Chip factories need to look again at wafers on which an automatic scan has flagged defects. One operator should load two closed pods, sit down, and see each flagged site on a screen without touching a wafer. We want an automated wafer inspection and review station: a light microscope that fetches, aligns and returns its own wafers. It stands in a cleanroom at 20 to 24 °C and runs around the clock.

We build 25 a year. Production cost should stay under $250,000 each, with little money for tooling. We are an equipment builder with machining, sheet metal, welding and clean assembly. Regular suppliers offer casting, moulding, extrusion, printing, forging, stone work, coating, optics, motion parts and electronics.

| Need | Target or limit |
|---|---|
| Wafers | 300 mm, SEMI M1; touched on the back only |
| Pods | Two, 25 slots at 10 mm, 9 kg each; SEMI E15.1, E57, E62; seat 900 mm high, 505 mm apart |
| Output | 75 wafers an hour, five sites each |
| View | Every point of the wafer; detail of 0.5 µm |
| Objectives | 2.5, 10, 20, 50, 100 times, as in users' recipes |
| Contrast | Brightfield, darkfield; interference contrast from 10 times up |
| Size with console | At most 2,800 wide, 1,900 deep, 1,900 mm high |
| Mass | At most 1,100 kg, movable on a level floor |
| Clean air over open wafers | 0.3 to 0.5 m/s downward |
| Supplies | 208 V, at most 2 kW; air 0.55 MPa; vacuum −70 kPa |
| Safety | SEMI S2; on a stop, no upright axis sinks and no held wafer is released |

The designer's answer:

**1. What the brief asks of the machine**

- 75 wafers an hour leaves 48 s for each, so fetching and aligning must happen while another wafer is viewed.
- Seeing every point of a 300 mm wafer needs 300 mm of travel both ways.
- Detail of 0.5 µm needs an aperture of at least 0.61 × 0.55 / 0.5 = 0.67, and a microscope that the floor and the robot don't shake.
- The loads are small: 9 kg for a pod, 0.13 kg for a wafer. Position, cleanliness and stopping safely matter more than strength.

**2. Ports, console and microscope in a row**

The ports and their handler stand at the left, the console in the middle, the microscope at the right. Putting the microscope behind the handler loses on depth. The port shelf takes 448 mm, the handler 650, and a wafer at both ends of its travel 620. That is 1,718 mm. It leaves 182 for casings and the stage's drives, with a microscope that is hard to reach behind the handler. The row measures 2,540 × 1,695 × 1,680 mm.

**3. A robot that stands square to each pod**

The fork must enter a pod straight. Two belts, 64 to 32 teeth and 32 to 64, couple the arm so that one actuator runs the fork along a radius. A fixed robot between the ports would need another driven wrist and 565 mm of reach (252.5 across, 506 deep). A 540 mm track covers the 505 pitch instead, and the arm's 528 mm covers the 506.

The fork is 7075 aluminium, 2.5 mm thick, with PEEK pads 0.8 proud. Between wafers at 10 mm pitch that leaves 10 − 0.775 − 3.3 = 5.9 mm in all. The lift has 290 mm for 240 mm of slots.

**4. Swapping wafers at the microscope**

The chuck comes no nearer than x = 1,170 mm from the middle of the ports. The robot's last stand is at 270, so it would have to reach 900 mm. A longer track would put the robot under the microscope's hood, and the stage would wait while it came and went.

So the robot serves a prealigner, and a two-ended arm swaps the wafers on prealigner and chuck. It swings in 1.4 mm under them, lifts 20 mm, turns half round, lowers and parks. At full speed that takes 2.9 s; I allow 6 s with ramps, which leaves 42 s for the stage's moves and five sites. The wafers sweep a radius of 230 + 150 = 380 mm, and the loop in the stage's vacuum tube stays outside it.

**5. Keeping the image still while the stage moves**

The microscope stands on granite, and three active isolators part it from the frame. About 14 kg moves 160 mm either way from the middle. Springs of 300 N/mm, 195 mm off the axis, let it lean 14 × 9.81 × 0.16 / (2 × 300,000 × 0.195²) = 1 mrad, or 0.19 mm at an isolator; its stops are at 0.5. Soft air mounts of 10 N/mm would sink 30 times as far until their valves caught up.

The stand is cast in A356 aluminium. Iron would weigh 2.7 times as much, on isolators rated for 100 kg each. A sheet well under the deck closes round its foot with a 4 mm gap, so it guards the stage without touching it.

**6. Stage and optics**

Over a base plate of 12 mm, two of 11 and 10 mm run on wire-race guides. They travel 335 by 320 mm; part of the 335 takes the chuck to the exchange arm. The chuck holds the wafer by vacuum on three PEEK pads.

Five objectives sit in a belt-driven turret tilted 15°. The 100 times objective has an aperture of 0.75, which resolves 0.61 × 0.55 / 0.75 = 0.45 µm. One slide carries three mirrors at 38 mm pitch, one for each contrast, and brings in the interference prism with the third. A turret of stops in the illuminator matches the light to each objective and has a ring for darkfield.

**7. One screw drive for seven axes**

Door lifts, track, robot lift, focus and both stage axes share one housing, tail block and nut block: 175 sets a year instead of small lots of six designs. Mainly stroke, lead and brake differ. At 5 mm lead a 100 W servo pushes 0.32 × 2π × 0.9 / 0.005 = 360 N. The four upright screws have brakes, and so has the exchange lift.

Lamp, fans, computer, monitor and 24 V supply take 890 W. Eight servos and three actuators at full output would add 980 W, which makes 1,870 W before losses; they don't all run at once.

**8. Air, guards and stops**

Two fans feed a fine filter over the handler. Its open face is 0.90 × 0.496 m, so 0.4 m/s takes 640 m³/h. Air leaves through the slotted floor and the transfer window. The drives of robot, prealigner and exchange arm lie below the wafer that they carry.

One stop button is on the deck, one on the power unit. Seven guard switches watch the rear panels, lower port covers and front lid. Any of them cuts the drives, vents the air cylinders and closes the brakes; the vacuum that grips wafers stays on.

**9. How the pieces are made at 25 a year**

- **Frames:** stainless tube 60 × 4 round the wafers, painted steel 50 × 3 under the microscope, with thicker walls where larger threads are tapped. They are sawn, welded, then drilled, so that welding doesn't move the holes.
- **Skins:** 304 sheet, mostly 1.5 mm, laser-cut and folded; the filter unit's are coated aluminium. No press tools are needed.
- **Mechanism plates, arms and housings:** mostly 6061, milled or turned, with walls and pockets open to the cutter.
- **Stand and knee:** cast on foam patterns, which save a pattern tool. The stand's faces for rails and optics stand proud as pads.
- **Console shells and arm rests:** sintered PA12. A mould would never pay at this number.
- **Lids:** dissipative polycarbonate, routed.
- **Bought:** servos, screws, guides, isolators, optics, camera, filter, fans, computer, valves, castors and feet.

**10. Order of assembly**

1. Weld the frames, fit feet and castors.
2. Fit handler floor, track and robot; fit the right wall.
3. Equip the base with electrics, isolators and granite; bolt it to the handler.
4. Fit the knee panel, the deck with its well and the hood's back wall, then lower in the stand with stage and optics.
5. Fit the transfer bed with prealigner and exchange arm, and set it level.
6. Hang the bench-built ports on their dowels; add the filter unit.
7. Fit covers, the rest of hood and panels, and the console; the front lid goes on last.

**11. Check against the brief**

- **Wafers, back contact only:** met; fork, turntable, exchange arm and chuck all hold from below.
- **Pods:** seat and pitch met, at 900 and 505 mm; the fit of the SEMI faces, and the dock's sag under 9 kg, are to be tested with sample pods.
- **Output:** to be tested; I estimate 90 an hour.
- **Every point in view:** met for a centred wafer, but narrowly; the chuck's middle reaches 151 mm to the tightest side before a limit switch trips, and the wafer's radius is 150. The stage must therefore take up a wafer's offset as it is handed over, so that it lies centred on the chuck. Towards the exchange arm only 1 mm is left for that before the switch there trips: for larger offsets the X travel must grow, or the robot must set the wafer down anew on the prealigner.
- **0.5 µm detail:** to be tested with camera and floor vibration; the optical limit is 0.45 µm.
- **Objectives:** met, all five.
- **Contrast:** to be tested with the optics; all three are provided for. The 2.5 times objective has no interference contrast.
- **Size:** met as drawn, 2,540 × 1,695 × 1,680 mm of 2,800 × 1,900 × 1,900; the hood's filter unit and the moved monitor must stay within that.
- **Mass:** to be weighed. I plan on 800 kg, but adding up the pieces gives nearer 920. On a level floor the six castors bear 153 kg each on average, of their rated 450. On a rough one, two of them could carry nearly all of it, 460 each, which is too much, so it may only be rolled on a level one.
- **Clean air:** to be tested in the handler, where it is set for 0.4 m/s. Missed under the hood: wafers on prealigner and chuck have no filter above them, only clean air that comes sideways through the transfer window. Before release the hood needs a fan filter unit of its own, outlets in the deck below the wafers, and another place for the monitor, which stands over the prealigner. The flow is to be tested, also under the microscope's head, where air can only come sideways: that stays a miss unless the buyer accepts it.
- **Supplies:** vacuum met, as each of the fork's four pads, 8 mm wide inside, holds 3.5 N at −70 kPa and a wafer weighs 1.3 N; air to be tested at the vane actuators, whose torque, given at 0.5 MPa, must turn the pods' latches; power to be measured, about 1,500 W expected without the hood's own fans. Lamp, fans, computer, monitor, servo drives and 24 V supply are 230 V units, and 208 V is 10% less. They must be ordered with an input range that takes it in with some margin.
- **Safety:** to be tested; brakes and held vacuum are provided, and SEMI S2 is still to be assessed. If the house vacuum itself fails, wafers only rest on their pads: a check valve and a tank in the vacuum line, not in the model yet, must hold them until the arms stand still.
- **Cost:** not costed; the pieces must be priced against the $250,000 before release. The shared drive, foam patterns, printed shells and folded sheet serve it.
- **Round the clock at 20 to 24 °C:** not shown; the life of screws, belts and rolling lines has to be worked out, and the drift of the focus tested.

Two close passes stay open: the exchange arm's 1.4 mm under the wafers makes levelling the transfer bed a careful job, and the arm's sag and the isolators' 0.5 mm to their stops must still be set against it. The chuck's tube loop passes only about 20 mm outside the swinging wafers; its sway is to be tested. 
One gap I don't accept: behind the hood's end wall the deck stays open round the stand, and a hand or a dropped tool could get past the guarded panels to the lamp and mains wiring below. Before release a sheet, fitted after the stand, must close it to a 4 mm gap, as the well does, with grommets for the light guide and the cables that come up there. The model doesn't have this sheet and its grommets yet, nor the hood's own fan filter unit and deck outlets, and its monitor still stands over the prealigner.

design.py (build123d, millimetres) builds the pieces and their assembly, and ends with product, the parts list, where each made piece names the folder of its shop programs. Part 1 of 12:

FILE: design.py
"""Automated wafer inspection and review station for 300 mm wafers.

Left: two load ports and a track robot under a fan filter unit. Middle: prealigner, exchange arm and console.
Right: the microscope on its isolated granite, above the power unit and the computer.
x = 0 lies between the ports, y = 0 on their faces. A piece that is used in several places is built about its own
origin; the others about the datum of their module.
"""
import itertools
import math
from collections import Counter
from typing import NamedTuple

from build123d import *


X, Y, Z = Vector(1, 0, 0), Vector(0, 1, 0), Vector(0, 0, 1)
CUT = Mode.SUBTRACT
HERE = Location()

# ---- General sizes
SKIN = 1.5  # stainless panels
STOUT = 2  # sheet that carries load
TUBE_WALL = {50: 3, 60: 4}  # by the size of the tube; one that is tapped has a wall as thick as its largest thread
VENT = 3  # lets the air out of a tube as it is welded shut
TIGHT, SNUG = 0.02, 0.01  # interference of a press fit, and of a bearing's outer ring
SLIP = 0.02  # clearance of a close fit, taken off the shaft
SLOT_PLAY = 0.1  # of a rail or web in a milled slot; it is pushed against one flank while it is screwed down
BOND = 0.05  # play of a bonded seat
FLAT = 0.5  # depth of a flat for a set screw
ROOT_RADIUS = 0.6  # in the inside corners of hardened pieces
PITCH = {2.5: 0.45, 3: 0.5, 4: 0.7, 5: 0.8, 6: 1, 8: 1.25, 10: 1.5}
CLEARANCE = {3: 3.4, 4: 4.5, 5: 5.5, 6: 6.6, 8: 9, 10: 11}
COUNTERBORE = {3: 6.5, 4: 8, 5: 10, 6: 11, 8: 15, 10: 18}
CAP_HEAD = {2.5: 4.5, 3: 5.5, 4: 7, 5: 8.5, 6: 10, 8: 13, 10: 16}
SCREW_NAMES = {"ISO4762": "Cap screw", "ISO7380": "Button screw", "ISO10642": "Countersunk screw", "ISO4026": "Set screw", "shoulder": "Shoulder screw"}
FORMING = {"TAPPING": "Tapping pan screw", "WOOD": "Tapping countersunk screw"}  # screws that form their thread in plastics
SUNK_HEAD = {"ISO10642": 1.12, "WOOD": 1}  # radius of a countersunk head, in diameters of its screw
SHOULDER_SCREW = (7, 7)  # the shoulder's diameter and the thread's length of an M5 panel screw, after DIN 923
BEARINGS = {"30/8": (8, 22, 11), 688: (8, 16, 5), 6801: (12, 21, 5)}
RING_SHOULDER = 10.4  # bears on the inner ring of a 688 alone
BELT_PITCH, BELT_CORD, BELT_GROOVE, BELT_SUNK, BELT_TIP, BELT_BACK, BELT_WIDTH = 3, 0.38, 1.9, 0.3, 0.3, 1.2, 6  # HTD 3M
PULLEY_WIDTH = BELT_WIDTH + 1
GROMMET_HOLE = 25
CHANNEL, FOIL = (3, 0.9), (10, 0.3)  # width and depth of a vacuum channel and of the strip that closes it
PORT_SEAL, SEAL_CORD, SEAL_SEAT = 4, 1.5, 1.15  # bore and cord of the O-ring at a vacuum port, and the depth of its seat
BARBS = {4: (2, 2.8, 1.8, 1), 2: (1.2, 1.5, 1.1, 0.8)}  # by the tube's size: neck, ridge, tip and bore

# ---- Drive units
SERVO_FRAME, SERVO_LENGTH, BRAKE_SERVO_LENGTH, SERVO_PILOT, SERVO_SHAFT, SERVO_FLAT = 40, 85, 120, 30, 8, 3
SCREW_D, SCREW_HEIGHT, NUT_TOP = 12, 22, 24  # the ball screw's axis lies 22 above its bed and 24 under its carriage
HOUSING_FOOT = 8
DRIVE_HEIGHT = SCREW_HEIGHT + NUT_TOP
HOUSING_LENGTH, HOUSING_WIDTH, HOUSING_FEET, TAIL_LENGTH = 60, 44, 68, 14
TAIL_SEAT = 9  # depth of the tail bearing's seat, whose floor leaves the screw 1 to grow
BEARING_SEAT, RING_THREAD, RING_LENGTH, SCREW_END = (47, 58), 24, 6, (6, 27, 39)  # the screw's end: diameter, from, to
LIMIT_AT = (14, 14)  # where the leads of an axis's two limit switches meet, behind its tail block
DOG_AT, DOG_D, DOG_HOLE = (7, 17), 4, (7, 18)  # the steel rod that trips them, and the diameter and depth of its way into each block
LIMIT_BEHIND, LIMIT_STEP, BUFFER = 5, (-12, 11), (14, 24, 5)  # from a block's face to its switch; the switch's step; a buffer's bore, diameter and height
SENSOR_NUTS = {6: (0.75, 8, 3), 8: (1, 13, 4), 12: (1, 17, 4)}  # by the barrel's thread: pitch, across flats, height
LIMIT_BARREL, INDEX_BARREL, MAPPER_BARREL = (6, 22.5, 16.5), (8, 21, 8.5), (6, 22, 1)  # thread, length, and from the face to the lock nut
INDEX_GAP = 0.5  # from an index sensor to its aluminium turret
NUT_LENGTH, NUT_D, NUT_PROUD, NUT_MIDDLE, NUT_NOSE = 38, 22, 13, 25, (18, 1, 27)  # the nose's thread, pitch and shoulder
NUT_START = HOUSING_LENGTH + NUT_MIDDLE  # from the motor's face to the middle of the nut block, at the start of the stroke
RAIL_WIDTH, RAIL_HEIGHT, RAIL_PITCH, GUIDE_HEIGHT = 15, 12.5, 60, 24  # size 15 profile rail; the long ones have every second hole
RAIL_RIB, RAIL_EDGE, RAIL_SUNK = DRIVE_HEIGHT - GUIDE_HEIGHT, 3, 1  # a master rail lies against an edge, or in a groove
SLIDE_HEIGHT, SLIDE_EXTRA = 30, 50  # a slide table is 50 longer than its stroke
SLIDE_MOTOR = (28, 90)  # side and length of a slide's motor with its brake
CYLINDER_SIDE, CYLINDER_BORE, CYLINDER_ROD, CYLINDER_CAP = 29, 16, 8, 10  # the piston is as long as each end cap
ROD_JOINT, ROD_REACH, ROD_STUD = (12, 14), 16, (6, 8)  # the floating joint, from the cylinder's face to its shoulder, and its stud
GEARHEAD_LENGTH, GEARHEAD_RATIO = 45, 10
ROTARY_BODY, ROTARY_FLANGE, ROTARY_DEPTH, ROTARY_HEIGHT, ROTARY_BORE = 80, 100, 58, 12, 14
VANE_SIZES, VANE_REACH = {10: (29, 34, 17, 4, 37, 0.25), 20: (42, 48, 29, 6, 52, 1.45)}, 10  # body, flange, depth, shaft, screw circle, N m
OVERRUN = 5  # from a taught position to the end of a screw's stroke
PANEL_HOLE, METER_CUTOUT = 22, (22, 45)  # push buttons; the hour meter

# ---- Load ports (SEMI E15.1, E57, E62)
PORT_PITCH, PORT_WIDTH, PORT_Z, PORT_Y = 505, 492, (30, 1420), (2, 16)
POD_PLANE, POD_DOCKED, DOCK_STROKE = 900, -166, 70
POD_Y = POD_DOCKED - DOCK_STROKE
POD_PINS = [(-115, 80), (115, 80), (0, -120)]
POD_PIN, POD_PIN_RADII, POD_GROOVE_APEX = (12, 13), (15, 2), 14.5  # diameter and height; radii of its shoulder and blends; the pod's 90 degree groove
POD_SENSORS = [(-72, -96), (72, -96)]
POD_READER, SENSOR_STUD = (0, 108), 9
DOOR_SIZE, DOOR_THICK, DOOR_WALL, DOOR_MIDDLE = (365, 307), 45, 12, POD_PLANE + 166.5
DOOR_DROP, DOOR_BACK = 370, 50  # a pod's door, 28 deep with its wafer retainer, sinks 6 clear of the port plate
CLOSING_RAIL, CLOSING_GAUGE, CLOSING_Y, CYLINDER_SUNK = 92, 66, -90, 7  # the cylinder lies in a groove between the rails
DOOR_BLADE, DOOR_RIB, RUNNER_PLATE = (16, 50), 24, 11  # the foot's section, the depth of the arm's rib, a plate on guide blocks
DOCK_RAIL, DOCK_GAUGE, PEDESTAL_WEB, PEDESTAL_SUNK = 116, 80, (18, 50), 2  # the pedestal is let into the dock plate
PORT_DOWEL, PORT_DOWELS_AT = (8, 20), (120, 152)  # a port hangs on two dowels in the sill while it is bolted
GUARD_SWITCH, GUARD_GAP = (36, 14, 20), 2
KEY_X, DOOR_PINS = 129, [(70, 105), (-70, -105)]
OPENING, OPENING_RADIUS = (378, 320), 26
BEZEL_OUTER, BEZEL_INNER, BEZEL_THICK = (446, 870, 1264), (412, 895, 1246), 12  # width, from z, to z
LAMP_X, LAMP_Z, DISPLAY_Z = 24.5, 1275, 1347
SHELF_Z, SHELF_FRONT, SHELF_SHEET, SHELF_FLOOR, CHEEK = (712, 830), -378, 3, 10, 26
NOSE_LINE = [(216, SHELF_FRONT - 2), (111, -448)]
DOCK_Z, PEDESTAL_Y = (838, 852), -8
LOWER_FRONT, LOWER_NOSE, LOWER_CHEEK, LOWER_FLAT, COVER_PINS_Z = -112, -142, 55, 272, (187, 640)
DOOR_RAIL, DOOR_CARRIAGE_Z = 520, (150, 290)
KEY_SEAT, DOOR_OUTLET_Z = 15, -30  # the door's wall under a key's actuator; where the tubes leave the door
KEY_HUB, KEY_STEM_Z, CUP_SEAT, CUP_PROUD = 13.5, (KEY_SEAT - 0.4, KEY_SEAT + 6), (28, 4), 1.2
PORT_CABLES, PORT_TUBES, TUBE_CONNECTOR = (150, 260), (150, 470), 24  # x and z of the two passages, and the connector's thread
PORT_BOARD_AT, PORT_BOARD_SIZE, PORT_BOARD_LEDGE, BOARD_THICK = (160, 360), (80, 120), 10, 1.6
LEAD_GROOVE, LEAD_GROOVE_AT, PROTRUSION_Z, PROTRUSION_PEG = (8, 7), (201, 1305), 1242, 3  # under the port's face

# ---- Frames
FRAME_FOOT, PAD_THICK = 122, 12  # underside of the tubes, and the pads beneath
BOLTED_WALL = 6  # of the base's tubes that carry the console or a bolt's head
HANDLER_TUBE, HANDLER_HALF, HANDLER_Y, HANDLER_TOP = 60, 515, (PORT_Y[1], 650), PORT_Z[1]
BASE_TUBE, BASE_X, BASE_Y = 50, (HANDLER_HALF + SKIN, 2000), (-322, HANDLER_Y[1])
DECK_Z, PANEL_DEPTH, PANEL_FOOT, APRON_FOOT = 850, 18, 110, 708
KNEE_Y, CABINET_X = -84, 1580
SOFFIT_FRONT, SOFFIT_Z, SOFFIT_PASSAGE = -294, APRON_FOOT + 4, (1065, -190)  # the knee panel's top is folded forward under the apron rail
WELL_X, WELL_Y, WELL_FLOOR = 1130, (20, 560), 682  # the pan under the stage
WELL_GAP, WELL_PASSAGES = 4, [(1580, 505), (1580, 465)]  # its gap round the stand, and the ways of the stage's lines and of its hose
REST_TAB, REST_PIN, KNEE_RESTS_X = (38, 50, 8), (6, 6), (595, 1481)  # width, length and thickness; the pin's diameter and height
APRON_BAR, APRON_BAR_X, APRON_BAR_Y, APRON_BAR_FLAT = 25, (513, 1558), -306, 2
WALL_PASSAGE, FAN_PASSAGE, INTERLOCK_AT = ((480, 570), (210, 270)), (555, 1320), (15, 950)
INTERLOCK_BARREL, BASE_INTERLOCK_BARREL = [(12, tube + 10, tube - 1) for tube in (HANDLER_TUBE, BASE_TUBE)]

# ---- Robot
ROBOT_Y, TRACK_STROKE, TRACK_RAIL, TRACK_GAUGE, TRACK_BEARERS = 340, 550, 760, 160, 300  # the stroke is taken without the buffers
ROBOT_X = -230  # where it stands on its track
LIFT_STROKE, LIFT_RAIL, LIFT_GAUGE, SPINE_X = 290, 460, 90, -106
BODY_D, BODY_X, BODY_TOP, ROBOT_PLATE = 220, -30, 810, 12
COLUMN_D, TURN_Z, SHOULDER_Z = 110, 495, 846
COLUMN_BORE, COLUMN_ROOM, LIFT_ANGLE = 50, 190, (150, 120)  # the depth of the wide bore; the legs of the stock angle
LINK, LINK_ANGLE, LINK_RANGE, LINK_WALL, LINK_COVER = 170, -80, (-145, -35), 7, 2
LINK_FOLDED = -120  # it turns and travels so; at the far end of LINK_RANGE the mapper stands 34 from the wafers' edges
SHELL_FACING, SHELL_SEAM = 150, 0.3  # the way in which the rear half shell looks, and the degrees that it leaves at a seam
UPPER_LINK, LOWER_LINK = (44, 35, 28, 8.5), (35, 41, 24, 5)  # radius at root and tip, height, floor
ELBOW_RISE, WRIST_RISE, HUB_D, HUB_FLANGE, HUB_NECK, POST_D = 34, 30, 44, 8, 27, 12
LARGE_TEETH, SMALL_TEETH, IDLER_D, IDLER_AT = 64, 32, 16, (LINK / 2, 24.5)
POST_BORE, POST_FOOT, PULLEY_HUB, LINK_PASSAGE = 7, 2, 6.5, LINK - 42
MOUTH_RADIUS, POST_RELIEF = 1.2, (9, 48)  # where the lines bend into a bore; the wide end of the shoulder post's bore
LIMIT_GROOVE, LIMIT_LEAD_Y = (13, 10), -75  # the way of the lift limit's lead under the robot's top
LINK_BUSH, BUSH_FLANGE, BUSH_BARB = (10, 3), (13, 1.5), (10.4, 1)  # diameter and length
FUNNEL, FUNNEL_BORE, BUSH_TIGHT = (22, 5), (8.4, 19), 0.06  # a funnel in each fixed pulley lets the lines leave the post at 20 radius
WRIST_BUSH, WRIST_BUSH_FLANGE = (5.4, 5), (10, 1.5)  # bore and length
ARM_LINE, ARM_PIPE = 2, 1.5  # the fork's tube and the mapper's sleeved lead; the steel pipe on which the tube is pushed
BOND_WIRE, LUG_BARREL, LUG_REACH, LINK_LUG_AT, LIFT_LUG_AT = 1.5, 3.4, 12, (55, 8), (-35, 418)  # the arm's earth bond
BAND_Y, BAND, BAND_RADIUS, BAND_CLAMPS_X = 146, (6, 4, 6, 4, 6, 3), 61, (-100, 340)  # the robot's lines, their jackets fused into one flat band
BAND_LANES = [sum(BAND[:k]) + d / 2 - sum(BAND) / 2 for k, d in enumerate(BAND)]
TROUGH_X, TROUGH = (-445, 315), (38, 16)  # width and height of the trough in which the band rolls
LIFT_BAND, LIFT_BAND_Y, LIFT_BAND_RADIUS, LIFT_BAND_Z = (6, 6, 4, 4), 67.5, 60, (320, 625)  # the band that rolls beside the column; its foot and crown
BAND_HOLDER_Z, BAND_GUIDE_Z, BAND_TIES_Z, TIE_HOLE = (360, 405), (370, 720), (395, 520, 545), 5
BAND_SHEET = 3  # the floor and the arm, tapped for the band's clamps
WRIST_THICK, FORK_THICK, FORK_REACH, FORK_TIP, FORK_WIDTH, FORK_SLOT = 13, 2.5, 250, 300, 130, 70
FORK_PADS = [(x, y) for x in (122, 286) for y in (-50, 50)]
WRIST_TAIL, WRIST_TOP, WRIST_SLOT, WRIST_ROOF = -40, 32, (10, -19), 23  # width and rear end of the room for the lines, and its roof in the cap
FORK_PORT, CAP_BORE, CAP_BORE_Z = (1, 17), 2.5, 27  # the vacuum's way from the nipple through the cap and down into the fork
PAD_D, PAD_SUNK, PAD_PROUD, PAD_HOLE = 10, 0.8, 0.8, 1.5

# ---- Prealigner and exchange arm
WAFER_D, WAFER_THICK, WAFER_Z = 300, 0.775, 956
EXCHANGE_AT, EXCHANGE_RADIUS, EXCHANGE_LIFT, EXCHANGE_PARKED = (945, 175), 230, 20, -79
BED_Z = (DECK_Z, DECK_Z + 12)
EXCHANGE_DRIVE_Z, EXCHANGE_ARM_Z = 872, (947.5, 953.5)
EXCHANGE_ANGLE = (120, 100, 10)  # legs and wall of the stock angle
STEM_D, GALLERY_Z, UNION_D, UNION_GROOVE, EXCHANGE_PORT = 18, 934, 40, 20.65, 6  # the turntable's rotary union, and the radius of the arm's two vacuum ports
BED_PASSAGE = (715, 245)
FINGERS, FINGER_SWEEP, PAD_ANGLE = [(190, 204), (265, 285)], (-35, 20), 17  # radii of the fingers that pass between the chuck's pads
SPINE_ANGLE, SPINE_WIDTH, SPINE_TAPER = -42, 60, 14  # the spine passes beside the chuck; its back edge draws in toward the palm
PALM_END, PALM_WINDOW = -4, (-23.5, 56)  # the angle as far as which the palm ties the fingers together; its window's angle and diameter
CUP_LIP = (12, 0.3)  # diameter of a cup's lip, and how far it stands over the rest in its middle

# ---- Microscope; x and y are taken from the optical axis
OPTICAL_AXIS = (1350, 215)
GRANITE_X, GRANITE_HALF, GRANITE_Z = (-160, 550), 200, (540, 640)
GRANITE_WINGS = (130, 240)  # as far as this x the granite has this half width, for the pair of isolators
ISOLATORS, ISOLATOR_HEIGHT, ISOLATOR_CASE = [(0, -195), (0, 195), (485, 0)], 70, (100, 64, 46)  # reach, width and height of the case of its control
STAND_HALF, STAND_WALL, FOOT_FRONT, FOOT_TOP = 128.5, 10, -140, 690
STAND_COLUMN, STAND_REAR, STAND_LEDGE = (362, 508), 566, 1117
STAND_FLARE = [(STAND_COLUMN[1], 892, 20), (STAND_REAR, 934)]
HEAD_X, HEAD_Z, HEAD_DECK = (-200, 330), (1045, 1255.5), (1126, 1140)  # the deck is taken over its pads
CAST_PAD, CAST_WINDOW, HEAD_WINDOWS, DECK_WINDOW, COLUMN_WINDOW, KNEE_WINDOWS = 2, 36, (-70, 1081), (-140, -70), (450, 700), (20, 860)
FOCUS_STROKE, FOCUS_RISE, FOCUS_RAIL, FOCUS_GAUGE = 20, 1, 160, 180  # the stage can rise past the focus
FOCUS_LIMIT = 0.2  # the upper limit switch trips so far past the focus, short of the nearest objective
STAGE_MIDDLE, STAGE_SIZE, CHUCK_AT = -17, 360, (-39, 160)  # the stage stands at the back of its travel
STAGE_LOADS = OPTICAL_AXIS[0] + CHUCK_AT[0] - EXCHANGE_AT[0] - EXCHANGE_RADIUS  # how far the table runs to meet the exchange arm
STAGE_X_RANGE, STAGE_Y_STROKE = (-STAGE_LOADS - OVERRUN, 194), 320
STAGE_BASE, STAGE_BASE_Z, SADDLE_Z, TABLE_Z = (274, 316), (888, 900), (908, 919), (920, 930)
SADDLE_SIZE, WAY_GAP, WAY_GROOVE = (374, 326), 3, (5 + BOND, 1.5)  # a race's groove
CHUCK_D, CHUCK_TOP, CHUCK_PAD_D, CHUCK_PAD_RADIUS, CHUCK_PAD_ANGLES = 274, 945, 44, 95, (-13, 102, 217)
CHUCK_INLET, CHUCK_INLET_Z, CHUCK_CHANNEL = CHUCK_PAD_ANGLES[2] - 180, CHUCK_TOP - 8, (4, 3)  # width and depth of the channels
SCALE_SIZE, READ_HEAD, READ_GAP = (350, 8, 0.3), (36, 13.5, 12), 0.8
STAGE_BAND, STAGE_BAND_RADIUS = (300, 200), 50  # where the stage's lines are clamped, and the bend of their loop
TUBE_LOOP_Y, TUBE_LOOP_RADIUS, TUBE_LOOP_RUNS, TUBE_FIXED_X, TUBE_POST = 418, 40, 190, 95, (10, 38)  # the chuck's tube rolls behind the X drive
TUBE_TAIL = (100, 14)  # length and width of the X driver's tail, which keeps post and loop outside the swinging wafers
TUBE_GROOVE = (4, 2)
X_GIBS_AT = (43, 25, 15, 7, -2, -16)
Y_GIBS_AT, GIB_THREAD = (-115, -40, 40, 115), 12
PARFOCAL, TURRET_TILT, TURRET_RADIUS, TURRET_TEETH, PINION_TEETH, PINION_APART = 45, 15, 28, 128, 20, 98.7  # a belt of 447 has 6.5 teeth in the pinion
TURRET_RIM, TENSION_SLOT, PINION_FLANGE, TURRET_PILOT = 53, 3, (23, 1.5), 8  # the flange's diameter and thickness
BELT_CASE, BELT_CASE_WALL, BELT_CASE_Z, BELT_CASE_LIP = (70.5, 23), 7, (6, 7.5, 10.3), (0.5, 2)  # radii; underside, floor and lip; the lip's gap and width
OBJECTIVE_THREAD, OBJECTIVE_D = 27, 30
DETENT_RADIUS, DETENT_BALL, DETENT_HOLE, DETENT_THREAD, INDEX_AT = 53, 4.5, 3.5, 8, (43, -65)  # the index mark's radius and angle
LIGHT_Z, IMAGE_Z, BEAM, CAMERA_X = 1178, 1228, 46, 383
SUPPORTS_X, REFLECTOR_X, REFLECTOR_STROKE, REFLECTOR_PITCH = (70, 300), -72, 80, 38
PLATE_MIRROR, RING_MIRROR_WIDTH, REFLECTOR_Y, WEDGE_BACK, WEDGE_Z = (26, 38, 2), 30, (-95, 16), -26, (1160, 1198)
PRISM_D, PRISM_Z, PRISM_ARM_X, PRISM_ARM_HALF, PRISM_ROOM = 25, (1066, 1072), (-37, -29), 17, 2
LIGHT_TUBE, LIGHT_BORE, LIGHT_CLEAR, LIGHT_LENGTH = 36, 30, 26, 254  # outside, seats and clear bore
RELAY_FOCUS, LENS_SEAT, FIELD_STOP, FIELD_STOP_THICK = 250, 8, 18, 3
APERTURES, DARKFIELD_RING, DARKFIELD_SPOKE = (10, 7, 5, 3, 2), (18, 24), 24  # the ring is that of the objectives' channels; degrees across a spoke, between the centres of its slots' round ends
APERTURE_DISC, APERTURE_HUB, APERTURE_AT, APERTURE_MARK = (88, 2), (14, 10), (30, -45), (38, 105)  # radius and angle of the light's axis and of the index mark
BULKHEAD_X, BULKHEAD_FOOT, APERTURE_ROOM, LEDGE_PASSAGE = (546, STAND_REAR), 16, 1, (16, (500, -55))
BEAM_BORE, IMAGE_BORE, MIRROR_D, MIRROR_THICK, LENS_EDGE = 25, 22, 22.4, 3, 5
COLLIMATOR_X, COLLIMATOR_HALF, COLLIMATOR_Z = (STAND_REAR, 612), 68, (1122, 1246)
FOLD_X, COLLECTOR_SEAT, FERRULE_THREAD = STAND_REAR + 16, 4, (22, 1, 8)  # the thread's diameter, pitch and length
MIXING_ROD = (10, 50)  # diameter and length of the light guide's nose
DRIVER_X, DRIVER_Y, DRIVER_Z, DRIVER_WALL = (STAND_REAR, 627), (-124, 34), (975, STAND_LEDGE), 3
DRIVER_BOARD_SIZE, DRIVER_BOARD_X, DRIVER_LEDGE, DRIVER_INLET = (136, 120), 619, 17, (590, 1070)
DRIVER_SOCKETS = {"trunk": (-8, -46), "slide": (-48, 35), "turret": (8, 35), "aperture": (38, 35), "turret index": (-22, 48), "aperture index": (-22, 28)}
LINK_BOX_X, LINK_BOX_Z, LINK_BOX_DEPTH, LINK_BOX_WALL = (537, 611), (978, 1100), 35, 3
LINK_VENTS, LINK_LAMP_AT, INLET_AT, DATA_AT = [(581, 1081), (593, 1081), (587, 1073)], (557, 1072), (588, 1024), (555, 1024)
INLET_CUTOUT, DATA_CUTOUT, CONNECTOR_DEPTH = (26, 62), (12, 44), 20
CAMERA_THREAD, C_MOUNT = (30, 1), (25.4, 0.794)
CAP_X, CAP_HALF, CAP_Z = (-240, 342), 150, (1198, 1257)
SPARE_PORT_D, SPARE_PORT_AT = 40, (-15, 66)
SPUR_SEAT, SPLITTER_POCKET = 36, (36, 11, 5)  # depth of the mirror holder's seat; length, width and corner radius
COVER_EDGE = [(-228, 1002), (-23, 1002), (101, 1037), (350, 1037)]
COVER_HOLES = [(7, 162, 1044), (9, 364, 1042), (9, 427, 1042), (5, 410, 1033)]  # in the near cover: diameter, x and z
REAR_COVER_X, REAR_COVER_HALF = (343, 580), 80
SIDE_PORT_THREAD, SIDE_PORT_LIP = (48, 1.5), 7
HATCH_OPENING, SERVICE_WINDOW = ((-140, 5), (1063, 1104), 8), ((410, 490), (890, 950), 8)  # x, z and corner radius
COVER_FOOT, COLUMN_COVER = 966, (400, 870)  # the near cover's lowest edge; the front and foot of the cover below it

# ---- Fan filter unit
FILTER_HALF, FILTER_Y, FILTER_Z = 510, (20, 635), (HANDLER_TOP, 1680)
PROFILE, PROFILE_CORE, PROFILE_SLOT, PANEL_SEAT, PEG = 20, (7, 17), (2, 4.2), 5, 25
FANS_X, FAN_PLATE, PREFILTER_THICK = 240, 270, 20
PREFILTER_WELL = 232  # each prefilter drops into a well in the roof
FINE_FILTER, FILTER_RIM, GASKET = (940, 536, 80), 20, (3, 2)  # the gasket free and squeezed
FILTER_STOP = 10  # the bosses on which the filter's screws draw it down

# ---- Hood
HOOD_LINE = [(519, -55), (699, -248), (1730, -248), (1730, 81)]
HOOD_BACK, LID_Z, HOOD_RAIL, HOOD_MIDDLE = 648, (1050, 1055), (1000, 20, 16), 1224
HOOD_RETURN, LID_TARGET = 20, (36, 24, 3)  # the wall's left end laps over the handler's; width, foot and sheet of the angle that the lid's switch senses
SHELF_PLATE_X, SHELF_PLATE_FRONT, SHELF_PLATE_Z, ROOF_BEAM_X = (519, 985), -45, 1075, (987, 1032)
BESIDE_BEAM, WING_HOLES = 945, [(1044, 5), (1044, 225)]  # the lid's screw next to the roof beam, and the two holes in the beam's wing
BOW_AT, BOW_FOOT, BOW_GROOVE, DECK_STOP_AT = (1222, -287), 1106, (1062, 1066), (1085, -296)

# ---- Console
TRAY_MIDDLE, TRAY_WIDTH, TRAY_Y, TRAY_Z, TRAY_DEPTH = 1005, 810, (-700, -385), 735, 28
BRACKET_X, BRACKET_Y, BRACKET_TOP, BRACKET_LUG = (304, 354), (-365, -341), 836, 31
CONSOLE_AT, CONSOLE_SIZE, CONSOLE_FRONT, CONSOLE_TILT, CONSOLE_WALL = [(701, -675), (1313, -654)], (253, 195), 42, 7, 3
CONSOLE_PLATE, BOARD_Z, REST_SIZE = 8, (-14.4, -12.4), (174, 364, 40)
CONSOLE_OUTLET, CONSOLE_SOCKET = (10, 16), (0, 140)  # the lead's hole and its height; the socket under each board
KEY_SIZE, KNOB_D, JOG_D, JOYSTICK_D, TRACKBALL_SIZE, KEYPAD_SIZE = 15, 16, 52, 56, (60, 64), (72, 128)
BALL_D, BALL_SUNK, BALL_CUP = 38, 4, (46, 28)  # the ball's middle lies under the console's face; diameter and depth of its cup
KEY_PITCH, SINGLE_KEYS = 19, [(-84, 158), (84, 158), (-9, 85), (15, 102), (37, 102), (60, 90), (85, 46), (-88, 65), (66, 65), (85, 65), (-88, 46), (-69, 46)]
KEY_BLOCK = [(-88 + KEY_PITCH * i, 103 + KEY_PITCH * j) for i in range(4) for j in range(2)]
LEFT_KEYS = [*SINGLE_KEYS[:8], *KEY_BLOCK, *SINGLE_KEYS[8:]]
KNOBS, JOG_AT = [(-51, 162), (-17, 162), (17, 162), (51, 162), (62, 118)], (27, 54)
CONSOLE_LAMPS, CONSOLE_LAMP_D = [[(85, 118), (85, 97)], [(-17, 162), (-17, 146)]], 3  # windows over the two supply lamps of each board
RIGHT_KEYS, JOYSTICK_AT, TRACKBALL_AT, KEYPAD_AT = [(-100, 28), (-79, 28), (-58, 28)], (-79, 78), (-8, 105), (72, 98)
KEYBOARD_AT, KEYBOARD_SIZE, MOUSE_AT = (997, -673), (282, 132), (1100, -462)
MONITOR_AT, MONITOR_SIZE, MONITOR_FOOT, SCREEN_SIZE, SCREEN_FOOT = (789, 20), (488, 436), 49, (398, 316), 127

# ---- Power cabinet
WINDOW_X, WINDOW_Z = (1633, 1959), (310, 564)
RACK_Y, RACK_Z, POWER_X, COMPUTER_X = (-315, 5), (178, 605), (1632, 1764), (1767, 1941)
CHASSIS_SHEET, CONTROL_PLATE = 4, 5  # both are tapped M4
COMPUTER_DOOR_X, COMPUTER_DOOR_Z, COMPUTER_PANE = (1792, 1926), (329, 552), ((1818, 1907), (361, 523))
COMPUTER_LOCK = (1803, 440)
DIN_RAIL, DIN_RAIL_Z, SERVICES_X, SERVICES_Y = (35, 27, 7.5), (290, 570), (1670, 1725, 1770), 120
CABLE_TRAY_Y, CABLE_TRAY_Z, CABLE_TRAY_LIP, LAMP_SOURCE, LAMP_OUTLET = (438, 518), 394, 14, ((1650, 1930), (330, 560), 140), (1912, 536)

# ======================================================================================================================
# Features
# ======================================================================================================================


def pm(half, middle=0):
    """The two places that lie half to each side of the middle."""
    return (middle - half, middle + half)


def row(count, pitch, middle=0):
    return [middle + (k - (count - 1) / 2) * pitch for k in range(count)]


def grid(*axes):
    return list(itertools.product(*[a if isinstance(a, (tuple, list)) else [a] for a in axes]))


def polar(radius, angle, *z):
    return (radius * math.cos(math.radians(angle)), radius * math.sin(math.radians(angle)), *z)


def circle_of(count, across, z, start=45):
    return [polar(across / 2, start + 360 * k / count, z) for k in range(count)]


def seat(origin, z_dir, x_dir=None):
    return Plane(origin=origin, x_dir=x_dir, z_dir=z_dir).location


def on(module, places):
    return [module * place for place in places]


def turn_by(place, way):
    """A direction of a module, as it lies in the product."""
    return (place * Pos(way)).position - place.position


def rect(us, vs, r=0):
    return [(us[0], vs[0], r), (us[1], vs[0], r), (us[1], vs[1], r), (us[0], vs[1], r)]


def both_sides(half):
    """A line from its right half and the mirror image."""
    return [*half, *[(-p[0], *p[1:]) for p in reversed(half) if p[0]]]


def outline(corners):
    """A face from corners (u, v) or (u, v, radius)."""
    spots, runs = [Vector(c[0], c[1]) for c in corners], []
    for k, corner in enumerate(corners):
        p, r = spots[k], corner[2] if len(corner) > 2 else 0
        a, b = (spots[k - 1] - p).normalized(), (spots[(k + 1) % len(spots)] - p).normalized()
        half = math.radians(a.get_angle(b)) / 2
        runs.append([p + a * (r / math.tan(half)), p + (a + b).normalized() * (r / math.sin(half) - r), p + b * (r / math.tan(half))] if r else [p])
    edges = []
    for run, following in zip(runs, runs[1:] + runs[:1]):
        if len(run) == 3:
            edges.append(Edge.make_three_point_arc(*run))
        if (run[-1] - following[0]).length > 1e-6:
            edges.append(Edge.make_line(run[-1], following[0]))
    return Face(Wire(edges))


def prism(axis, sketch, span, mode=Mode.ADD):
    """Extrudes a sketch, an outline or several outlines along an axis. They lie in (y, z) for X, (x, z) for Y and (x, y) for Z."""
    if isinstance(sketch, list):
        faces = [outline(corners) for corners in (sketch if isinstance(sketch[0], list) else [sketch])]
    else:
        faces = sketch.faces()
    place = Pos(axis * min(span)) * (Plane.YZ if axis == X else Plane.XZ if axis == Y else Plane.XY).location
    extrude([place * face for face in faces], amount=abs(span[1] - span[0]), dir=axis, mode=mode)


def block(xs, ys, zs, mode=Mode.ADD):
    prism(Z, rect(xs, ys), zs, mode)


def rods(d, points, way, length, mode=Mode.ADD):
    add([Solid.make_cylinder(d / 2, length, Plane(origin=p, z_dir=way)) for p in points], mode=mode)


def drill(d, points, way, depth):
    rods(d, points, way, depth, CUT)


def disc(d, zs, at=(0, 0), mode=Mode.ADD):
    rods(d, [(*at, min(zs))], Z, abs(zs[1] - zs[0]), mode)


def bore(d, zs, at=(0, 0)):
    disc(d, zs, at, CUT)


def turned(profile, mode=Mode.ADD):
    """Revolves corners (radius, z) about Z."""
    revolve(Plane.XZ * outline(profile), Axis.Z, mode=mode)


def folded(axis, line, span, t=SKIN):
    """Sheet that follows a line and lies to its left, with an inside radius of one thickness at each bend."""
    spots = [Vector(*p) for p in line]
    lefts = [Z.cross((b - a).normalized()) for a, b in zip(spots, spots[1:])]
    near, far = [], []
    for p, a, b in zip(spots, lefts[:1] + lefts, lefts + lefts[-1:]):
        q, turn = p + (a + b) * (t / (1 + a.dot(b))), a.cross(b).Z
        radii = (0, 0) if abs(turn) < 1e-6 else (2 * t, t) if turn > 0 else (t, 2 * t)
        near.append((p.X, p.Y, radii[0]))
        far.append((q.X, q.Y, radii[1]))
    prism(axis, near + far[::-1], span)


def pan(width, height, depth, t=SKIN):
    """A panel with its face on z = 0 and four flanges toward -z, relieved at the corners."""
    w, h, relief = width / 2, height / 2, 2 * t + 0.5
    folded(Y, [(w, -depth), (w, 0), (-w, 0), (-w, -depth)], pm(h - relief), t)
    folded(X, [(h, -depth), (h, 0), (-h, 0), (-h, -depth)], pm(w - relief), t)


def two_rounds(r0, r1, apart):
    """The face round two circles on the x axis: a link, or the run of a belt."""
    angle = math.degrees(math.acos((r0 - r1) / apart))
    a, b = Vector(polar(r0, angle)), Vector(polar(r1, angle)) + X * apart
    c, d = Vector(b.X, -b.Y), Vector(a.X, -a.Y)
    return Face(Wire([Edge.make_line(a, b), Edge.make_three_point_arc(b, (apart + r1, 0), c), Edge.make_line(c, d), Edge.make_three_point_arc(d, (-r0, 0), a)]))


def strokes(width, *lines):
    """A sketch of round-ended strokes along lines of points."""
    with BuildSketch(mode=Mode.PRIVATE) as plan:
        for a, b in ((Vector(a), Vector(b)) for line in lines for a, b in itertools.pairwise(line)):
            SlotCenterPoint((a + b) / 2, b, width)
    return plan.sketch


def curved_stroke(radii, start, end):
    """A sketch of a round-ended stroke between two radii, from one angle to another."""
    with BuildSketch(mode=Mode.PRIVATE) as plan:
        with BuildLine(mode=Mode.PRIVATE) as middle:
            CenterArc((0, 0), sum(radii) / 2, start, end - start)
        SlotArc(middle.edges()[0], radii[1] - radii[0])
    return plan.sketch


def hexagon(across_flats):
    return [polar(across_flats / math.sqrt(3), 60 * k) for k in range(6)]


def pulley_radius(teeth):
    return teeth * BELT_PITCH / math.tau - BELT_CORD


def belt_teeth(teeth, zs):
    """The toothed rim of a pulley for a round-tooth belt; rounded tips let the belt's teeth roll in."""
    r = pulley_radius(teeth)
    with BuildSketch() as rim:
        Circle(r)
        with PolarLocations(r - BELT_SUNK, teeth):
            Circle(BELT_GROOVE / 2, mode=CUT)
        fillet(rim.vertices(), BELT_TIP)
    prism(Z, rim.sketch, zs)


class Screws(NamedTuple):
    """Screws of one size. Each spot is a point on the face of the tapped piece, and the way in which the shank points."""

    standard: str
    d: int
    length: int
    grip: float  # from that face back to the head's seat
    sunk: float  # depth of the counterbore
    spots: list

    @property
    def name(self):
        if self.standard in FORMING:
            return f"{FORMING[self.standard]} {self.d}x{self.length}"
        return f"{SCREW_NAMES[self.standard]} M{self.d}x{self.length}"

    @property
    def depth(self):
        return self.length - self.grip + 3 * PITCH[self.d]

    def at(self, *places):
        return self._replace(spots=[((place * Pos(p)).position, turn_by(place, way)) for place in places for p, way in self.spots])

    def mirrored(self, axis):
        """These screws and their mirror image across the plane square to the axis."""
        return self._replace(spots=self.spots + [tuple(v - axis * (2 * v.dot(axis)) for v in spot) for spot in self.spots])


def diagonal(corners):
    """Two opposite ones of a grid's four corners."""
    return corners[::3]


def cap(d, length, grip, way, points, sunk=0, standard="ISO4762"):
    return Screws(standard, d, length, grip, sunk, [(Vector(p), Vector(way)) for p in points])


def button(d, length, grip, way, points, sunk=0):
    return cap(d, length, grip, way, points, sunk, "ISO7380")


def countersunk(d, length, grip, way, points):
    return cap(d, length, grip, way, points, 0, "ISO10642")


def set_screw(tip, mouth, z, out=Y, behind=0, d=3, length=4):
    """A set screw that bears on a shaft along z at the radius tip; its hole opens at the radius mouth, so far behind other pieces."""
    return cap(d, length, tip + length - mouth, -out, [out * mouth + Z * z], mouth - tip + behind, "ISO4026")


def clear(*patterns):
    """Clearance holes for these screws, with their counterbores or countersinks."""
    for s in patterns:
        seats = [Plane(origin=p - way * s.grip, z_dir=way) for p, way in s.spots]
        add([Solid.make_cylinder(CLEARANCE[s.d] / 2, s.grip + 1, at.offset(-0.5)) for at in seats], mode=CUT)
        if s.sunk:
            add([Solid.make_cylinder(COUNTERBORE[s.d] / 2, s.sunk, at.offset(-s.sunk)) for at in seats], mode=CUT)
        if rim := SUNK_HEAD.get(s.standard):
            add([Solid.make_cone(rim * s.d, s.d / 2, (rim - 0.5) * s.d, at) for at in seats], mode=CUT)


def tap(*patterns, depth=None):
    """Tapped holes for those of these screws that go into the piece."""
    add([Solid.make_cylinder(s.d / 2, depth or s.depth, Plane(origin=p, z_dir=way)) for s in patterns for p, way in s.spots], mode=CUT)


def pilot(*patterns):
    """Pilot holes for these thread-forming screws."""
    add([Solid.make_cylinder(0.75 * s.d / 2, s.depth, Plane(origin=p, z_dir=way)) for s in patterns for p, way in s.spots], mode=CUT)


def frame_tube(tube, tapped, cleared):
    """Square tube along z from 0, with the holes of those screws of the frame that meet it in any of its places."""
    size, wall, length = tube.size, tube.wall, tube.length
    prism(Z, rect(pm(size / 2), pm(size / 2), tube.radius), (0, length))
    prism(Z, rect(pm(size / 2 - wall), pm(size / 2 - wall), tube.radius - wall), (0, length), CUT)
    drill(VENT, [(0, 0, 20)], Y, size)
    for patterns, holes, back in ((tapped, tap, -1), (cleared, clear, wall)):
        for s in (s.at(place.inverse()) for s in patterns for place in tube.places):
            inside = [(p, way) for p, way in s.spots for q in [p - way * back] if max(abs(q.X), abs(q.Y)) < size / 2 and 0 < q.Z < length]
            if inside:
                holes(s._replace(spots=inside))


# ======================================================================================================================
# Standard parts and drive units
# ======================================================================================================================


def make_screw(standard, d, length):
    with BuildPart() as screw:
        point = (0.1 * d, 0.8 * d) if standard in FORMING else (0.4 * d, 0.1 * d)  # radius and length
        top, (shoulder, threaded) = {"ISO4762": d, "ISO7380": 0.55 * d, "shoulder": 0.55 * d, "TAPPING": 0.83 * d}.get(standard, 0), SHOULDER_SCREW
        head = {
            "ISO4762": [(d / 2, 0), (CAP_HEAD[d] / 2, 0), (CAP_HEAD[d] / 2, 0.9 * d), (0.45 * CAP_HEAD[d], top)],
            "ISO7380": [(d / 2, 0), (0.95 * d, 0), (0.95 * d, 0.08 * d), (0.86 * d, 0.22 * d), (0.4 * d, top)],
            "TAPPING": [(d / 2, 0), (0.95 * d, 0), (0.95 * d, 0.48 * d), (0.63 * d, top)],
            **{name: [(d / 2, (0.5 - rim) * d), (rim * d, 0)] for name, rim in SUNK_HEAD.items()},
            "ISO4026": [(d / 2, 0)],
            "shoulder": [(d / 2, threaded - length), (shoulder / 2, threaded - length), (shoulder / 2, 0), (1.1 * d, 0), (1.1 * d, 0.3 * d), (0.85 * d, top)],
        }[standard]
        turned([(0, -length), (point[0], -length), (d / 2, point[1] - length), *head, (0, top)])
        socket = {"ISO4762": 0.46, "ISO4026": 0.29}.get(standard, 0.36) * d
        prism(Z, [polar(socket, 60 * k) for k in range(6)], (top - 1.1 * socket, top), CUT)
    return screw.part


def make_inner_ring(number):
    d, outside, width = BEARINGS[number]
    with BuildPart() as ring:
        turned(rect((d / 2, d / 2 + 0.16 * (outside - d)), (0, width)))
    return ring.part


def make_outer_ring(number):
    d, outside, width = BEARINGS[number]
    with BuildPart() as ring:
        turned(rect((d / 2 + 0.18 * (outside - d), outside / 2), (0, width)))
    return ring.part


def make_belt(teeth, other_teeth, apart):
    """A toothed belt, drawn as its back"""
    r0, r1 = pulley_radius(teeth), pulley_radius(other_teeth)
    with BuildPart() as belt:
        prism(Z, two_rounds(r0 + BELT_BACK, r1 + BELT_BACK, apart), (0, BELT_WIDTH))
        prism(Z, two_rounds(r0, r1, apart), (0, BELT_WIDTH), CUT)
    return belt.part


def make_o_ring(d):
    with BuildPart() as ring:
        Torus((d + SEAL_CORD) / 2, SEAL_CORD / 2)
    return ring.part


def barb(tube, foot):
    """The corners (radius, z) of a barbed stem for a tube of that size, from its foot outward."""
    neck, ridge, tip, inside = [d / 2 for d in BARBS[tube]]
    return [(neck, foot), (neck, foot + 2), (ridge, foot + 2), (tip, foot + 4), (inside, foot + 4)]


def make_hose_nipple(tube=4):
    """Screws toward -z into a port."""
    with BuildPart() as nipple:
        turned([(BARBS[tube][3] / 2, -3), (1.5, -3), (1.5, 2), *barb(tube, 2)])
        prism(Z, hexagon(4.5), (0, 2))
        bore(BARBS[tube][3], (-3, 6))
    return nipple.part


def vacuum_port(points, depth):
    """Ports that open upward in a seat for an O-ring, and are tapped from below for a nipple."""
    drill(PORT_SEAL + 2 * SEAL_CORD + 0.2, points, -Z, SEAL_SEAT)
    drill(3, points, -Z, depth)


def make_barrel_sensor(d, length, nut):
    """Its face lies on z = 0, its threaded body runs along +z; the lock nut that comes with it keeps the gap as set."""
    with BuildPart() as sensor:
        turned([(0, 0), (0.42 * d, 0), (d / 2, 0.08 * d), (d / 2, length - 3), (0.35 * d, length - 3), (0.35 * d, length), (0, length)])
        _, across_flats, height = SENSOR_NUTS[d]
        prism(Z, hexagon(across_flats), (nut, nut + height))
    return sensor.part


def make_lock_nut(d, outside, nose, height):
    """A round shaft nut with spanner flats; its nose bears on an inner ring at z = 0."""
    with BuildPart() as nut:
        turned([(d / 2, 0), (nose / 2, 0), (nose / 2, 1), (outside / 2, 1), (outside / 2, height), (d / 2, height)])
        block(pm(outside), pm(outside / 2 - 1), (0, height), Mode.INTERSECT)
    return nut.part


def make_grommet(sheet=STOUT, hole=GROMMET_HOLE, wall=3):
    with BuildPart() as grommet:
        r = hole / 2
        turned([(r - wall, -sheet - 3, 1), (r - 0.5, -sheet - 3), (r + 1.5, -sheet), (r, -sheet), (r, 0), (r + 3, 0), (r + 3, 3, 1), (r - wall, 3, 1)])
    return grommet.part


def snap_body(cutout, depth, panel):
    """The body of a snap-in part behind its panel's face z = 0. A spring arm at each end rises from its foot and catches behind the panel."""
    side, end = [size / 2 - 0.1 for size in cutout]
    root, tip = 3 - depth, -panel - 0.1
    prism(Z, rect(pm(side), pm(end), 3), (-depth, 0))
    prism(X, [rect((way * (end - 2.5), way * end), (root, -panel + 0.5)) for way in (-1, 1)], pm(side), CUT)
    prism(X, [[(way * y, z) for y, z in ((end - 1, root), (end, root), (end + 0.6, tip), (end - 0.4, tip))] for way in (-1, 1)], pm(side - 3))

# ---- Ball screw drive: the screw lies along z from the motor's face, its bed toward -y and its carriage toward +y


class ScrewDrive(NamedTuple):
    place: Location
    stroke: float
    stands: float  # how far along its stroke the nut is drawn
    lead: float
    warning: float = 3.5  # the nut is so far from the drive housing when that switch trips
    dog_length: float = 55
    buffer: float = 0

    @property
    def nut(self):
        return self.place * Pos(0, 0, HOUSING_LENGTH + self.stands)

    @property
    def tail(self):
        return self.place * Pos(0, 0, HOUSING_LENGTH + NUT_LENGTH + self.stroke)

    @property
    def thrust_bearing(self):
        return self.place * Pos(0, 0, BEARING_SEAT[0])

    @property
    def tail_bearing(self):
        return self.tail * Pos(0, 0, TAIL_SEAT - BEARINGS[688][2])

    @property
    def bearing_face(self):
        """The thrust bearing's free side, looking at the motor."""
        return self.thrust_bearing * Rot(0, 180, 0)

    @property
    def limits(self):
        """The switches in drive housing and tail block; they look across the way of the dog, which runs on past them."""
        face = (LIMIT_STEP[0] + LIMIT_BARREL[2], DOG_AT[1])
        return [self.place * seat((*face, HOUSING_LENGTH - LIMIT_BEHIND), -X, Z), self.tail * seat((*face, LIMIT_BEHIND), -X, Z)]

    @property
    def dog(self):
        return self.nut * Pos(*DOG_AT, self.dog_length - LIMIT_BEHIND - self.warning)

    @property
    def buffers(self):
        return [self.place * Pos(0, 0, HOUSING_LENGTH), self.tail * Pos(0, 0, -self.buffer)]

    @property
    def leads(self):
        return self.tail * Pos(*LIMIT_AT, TAIL_LENGTH + 3.5)

    @property
    def bed_screws(self):
        return HOUSING_SCREWS.at(self.place), TAIL_SCREWS.at(self.tail)

    def carriage_screws(self, length, grip, sunk=0):
        return cap(4, length, grip, -Y, grid(0, NUT_TOP, pm(6, NUT_MIDDLE)), sunk).at(self.nut)

    def within(self, module):
        return self._replace(place=module * self.place)


SERVO_SCREWS = cap(4, 12, 5, Z, circle_of(2, 46, 0))
HOUSING_SCREWS = cap(5, 16, HOUSING_FOOT, -Y, grid(pm(28), -SCREW_HEIGHT, HOUSING_LENGTH / 2))
TAIL_SCREWS = cap(5, 16, HOUSING_FOOT, -Y, grid(pm(28), -SCREW_HEIGHT, TAIL_LENGTH / 2))
PEDESTAL_FOOT = [(HOUSING_FEET / 2, -SCREW_HEIGHT), (HOUSING_FEET / 2, HOUSING_FOOT - SCREW_HEIGHT), (HOUSING_WIDTH / 2, HOUSING_FOOT - SCREW_HEIGHT)]
PEDESTAL = [*PEDESTAL_FOOT, (HOUSING_WIDTH / 2, SCREW_HEIGHT), (LIMIT_STEP[0], SCREW_HEIGHT), LIMIT_STEP, (-HOUSING_WIDTH / 2, LIMIT_STEP[1]), *both_sides(PEDESTAL_FOOT)[3:]]


def make_servo_case(length):
    with BuildPart() as case:
        prism(Z, rect(pm(SERVO_FRAME / 2), pm(SERVO_FRAME / 2), 3), (-length, 0))
        drill(11, circle_of(4, 48, -SERVO_SCREWS.grip), -Z, length)
        disc(SERVO_PILOT - 0.04, (0, 2.5))
        bore(SERVO_SHAFT + 0.1, (-20.1, 2.5))
        clear(SERVO_SCREWS)
    return case.part


def make_servo_shaft():
    with BuildPart() as shaft:
        disc(SERVO_SHAFT, (-20, 25))
        block((SERVO_FLAT, SERVO_SHAFT), pm(SERVO_SHAFT), (4.5, 25), CUT)
    return shaft.part


def make_geared_servo_case():
    """The servo behind a planetary gearhead, whose flange and shaft are like the servo's own."""
    with BuildPart() as case:
        add(make_servo_case(GEARHEAD_LENGTH + SERVO_LENGTH))
        turned(rect((SERVO_FRAME / 2 - 1, SERVO_FRAME), (8 - GEARHEAD_LENGTH, -8)), CUT)
    return case.part


def limit_seat(z):
    """The tapped hole of a limit switch, from its step to the dog's way."""
    drill(LIMIT_BARREL[0], [(LIMIT_STEP[0], DOG_AT[1], z)], X, DOG_AT[0] - LIMIT_STEP[0])


def make_drive_housing():
    """Carries the servo and the screw's locating bearing; the window gives way to the coupling's clamp screws."""
    with BuildPart() as housing:
        prism(Z, PEDESTAL, (0, HOUSING_LENGTH))
        bore(SERVO_PILOT, (0, BEARING_SEAT[0] - RING_LENGTH - 1))
        bore(RING_THREAD, (0, BEARING_SEAT[0] + 3))
        bore(BEARINGS["30/8"][1], BEARING_SEAT)
        bore(18, (BEARING_SEAT[1], HOUSING_LENGTH))
        prism(Y, rect(pm(8), (12, 38), 4.5), (0, SCREW_HEIGHT), CUT)
        drill(DOG_HOLE[0], [(*DOG_AT, HOUSING_LENGTH)], -Z, DOG_HOLE[1])
        limit_seat(HOUSING_LENGTH - LIMIT_BEHIND)
        tap(SERVO_SCREWS)
        clear(HOUSING_SCREWS)
    return housing.part


def make_bearing_ring():
    """Screws into the drive housing against the thrust bearing's outer ring; the slot takes a key."""
    with BuildPart() as ring:
        r = RING_THREAD / 2
        turned([(8.5, 0), (r - 0.8, 0), (r, 0.8), (r, RING_LENGTH), (8.5, RING_LENGTH)])
        block(pm(r), pm(2), (RING_LENGTH - 1.5, RING_LENGTH), CUT)
    return ring.part


def make_tail_block():
    """Its bearing is shut in between the seat's floor and the screw's shoulder. The nut block stops on its face."""
    with BuildPart() as tail:
        prism(Z, PEDESTAL, (0, TAIL_LENGTH))
        bore(BEARINGS[688][1] - SNUG, (0, TAIL_SEAT))
        bore(SCREW_D + 1, (TAIL_SEAT, TAIL_LENGTH))
        bore(DOG_HOLE[0], (0, TAIL_LENGTH), DOG_AT)
        limit_seat(LIMIT_BEHIND)
        clear(TAIL_SCREWS)
    return tail.part


def make_nut_block():
    with BuildPart() as holder:
        block(pm(23), (-15, NUT_TOP), (NUT_PROUD, NUT_LENGTH))
        bore(NUT_D, (0, NUT_NOSE[2]))
        bore(NUT_NOSE[0], (0, NUT_LENGTH))
        bore(DOG_D, (0, NUT_MIDDLE), DOG_AT)
        bore(CLEARANCE[DOG_D], (NUT_MIDDLE, NUT_LENGTH), DOG_AT)
        tap(ScrewDrive(Pos(0, 0, -HOUSING_LENGTH), 0, 0, 0).carriage_screws(16, 7.5))
    return holder.part


def make_dog(length):
    """Screwed through the nut block until the switches trip where they should, and locked there."""
    with BuildPart() as dog:
        disc(DOG_D, (-length, 0))
    return dog.part


def make_ring(inside, outside, height):
    with BuildPart() as ring:
        turned(rect((inside / 2, outside / 2), (0, height)))
    return ring.part


def make_ball_nut():
    """Its nose screws into the nut block, with thread locker, up to the shoulder."""
    with BuildPart() as nut:
        disc(NUT_D - 0.04, (0, NUT_NOSE[2]))
        disc(NUT_NOSE[0], (NUT_NOSE[2], NUT_LENGTH))
        prism(Z, [rect(pm(NUT_D), pm(1.5, y)) for y in pm(NUT_D / 2)], (0, 8), CUT)  # spanner flats
        bore(SCREW_D + 0.1, (0, NUT_LENGTH))
    return nut.part


def make_ball_screw(stroke):
    """With its ends as machined by its maker, drawn without the ball track"""
    with BuildPart() as screw:
        shoulder = HOUSING_LENGTH + NUT_LENGTH + stroke + 3
        disc(SCREW_END[0], SCREW_END[1:])
        disc(BEARINGS[688][0], (SCREW_END[2], shoulder + 7))
        disc(SCREW_D, (BEARING_SEAT[1], shoulder - 1))
        disc(RING_SHOULDER, (shoulder - 1, shoulder))
    return screw.part


def make_coupling():
    """Drawn without its bellows' folds, slits and clamp screws"""
    with BuildPart() as coupling:
        turned([(4, 14), (9.5, 14), (9.5, 22), (8, 22), (8, 30), (9.5, 30), (9.5, 38), (SCREW_END[0] / 2, 38), (SCREW_END[0] / 2, 26), (4, 26)])
    return coupling.part


# ---- Profile rail guide: along x, standing on z = 0


def rail_screws(length):
    pitch = RAIL_PITCH * (2 if length > 400 else 1)
    return cap(4, 16, 7.5, -Z, grid(row((length - 20) // pitch + 1, pitch), 0, 0), sunk=5)


def block_screws(length, grip, sunk=0):
    return cap(4, length, grip, -Z, grid(0, pm(13), GUIDE_HEIGHT), sunk)


def rail_section(play=0):
    w = RAIL_WIDTH / 2 + play
    return both_sides([(w, 0), (w, 6), (w - 1.5, 7.5), (w, 9), (w, RAIL_HEIGHT + play)])


def rail_bed(gauge, back, floor):
    """The section of a bed with a rib under each of two rails; the right rib has the edge."""
    (inner, outer), seat_z, edge = pm(10, gauge / 2), floor + RAIL_RIB, (gauge + RAIL_WIDTH) / 2
    right = [(outer, back), (outer, seat_z + RAIL_EDGE), (edge, seat_z + RAIL_EDGE), (edge, seat_z)]
    return [*right, *both_sides([(inner, seat_z), (inner, floor)]), (-outer, seat_z), (-outer, back)]


def make_guide_rail(length):
    with BuildPart() as rail:
        prism(X, rail_section(), pm(length / 2))
        clear(rail_screws(length))
    return rail.part


def make_guide_block():
    with BuildPart() as runner:
        block(pm(11.5), pm(17), (4.5, GUIDE_HEIGHT))
        block(pm(20), pm(16.5), (4.5, GUIDE_HEIGHT - 1))  # end caps with wipers
        prism(X, rail_section(0.04), pm(30), CUT)
        tap(block_screws(16, 11))
    return runner.part


# ---- Slide table: the body stands on z = 0, and the table runs from above it toward +x


def slide_screws(stroke):
    return cap(4, 12, 6, -Z, diagonal(grid(pm((stroke + SLIDE_EXTRA) / 2 - 10), pm(27), 0)))


def table_screws(length, grip, sunk=0):
    return cap(4, length, grip, -Z, grid(pm(18), pm(15), SLIDE_HEIGHT), sunk)


def slide_way(play=0):
    return both_sides([(6 + play, 18), (9 + play, 24 + play)])
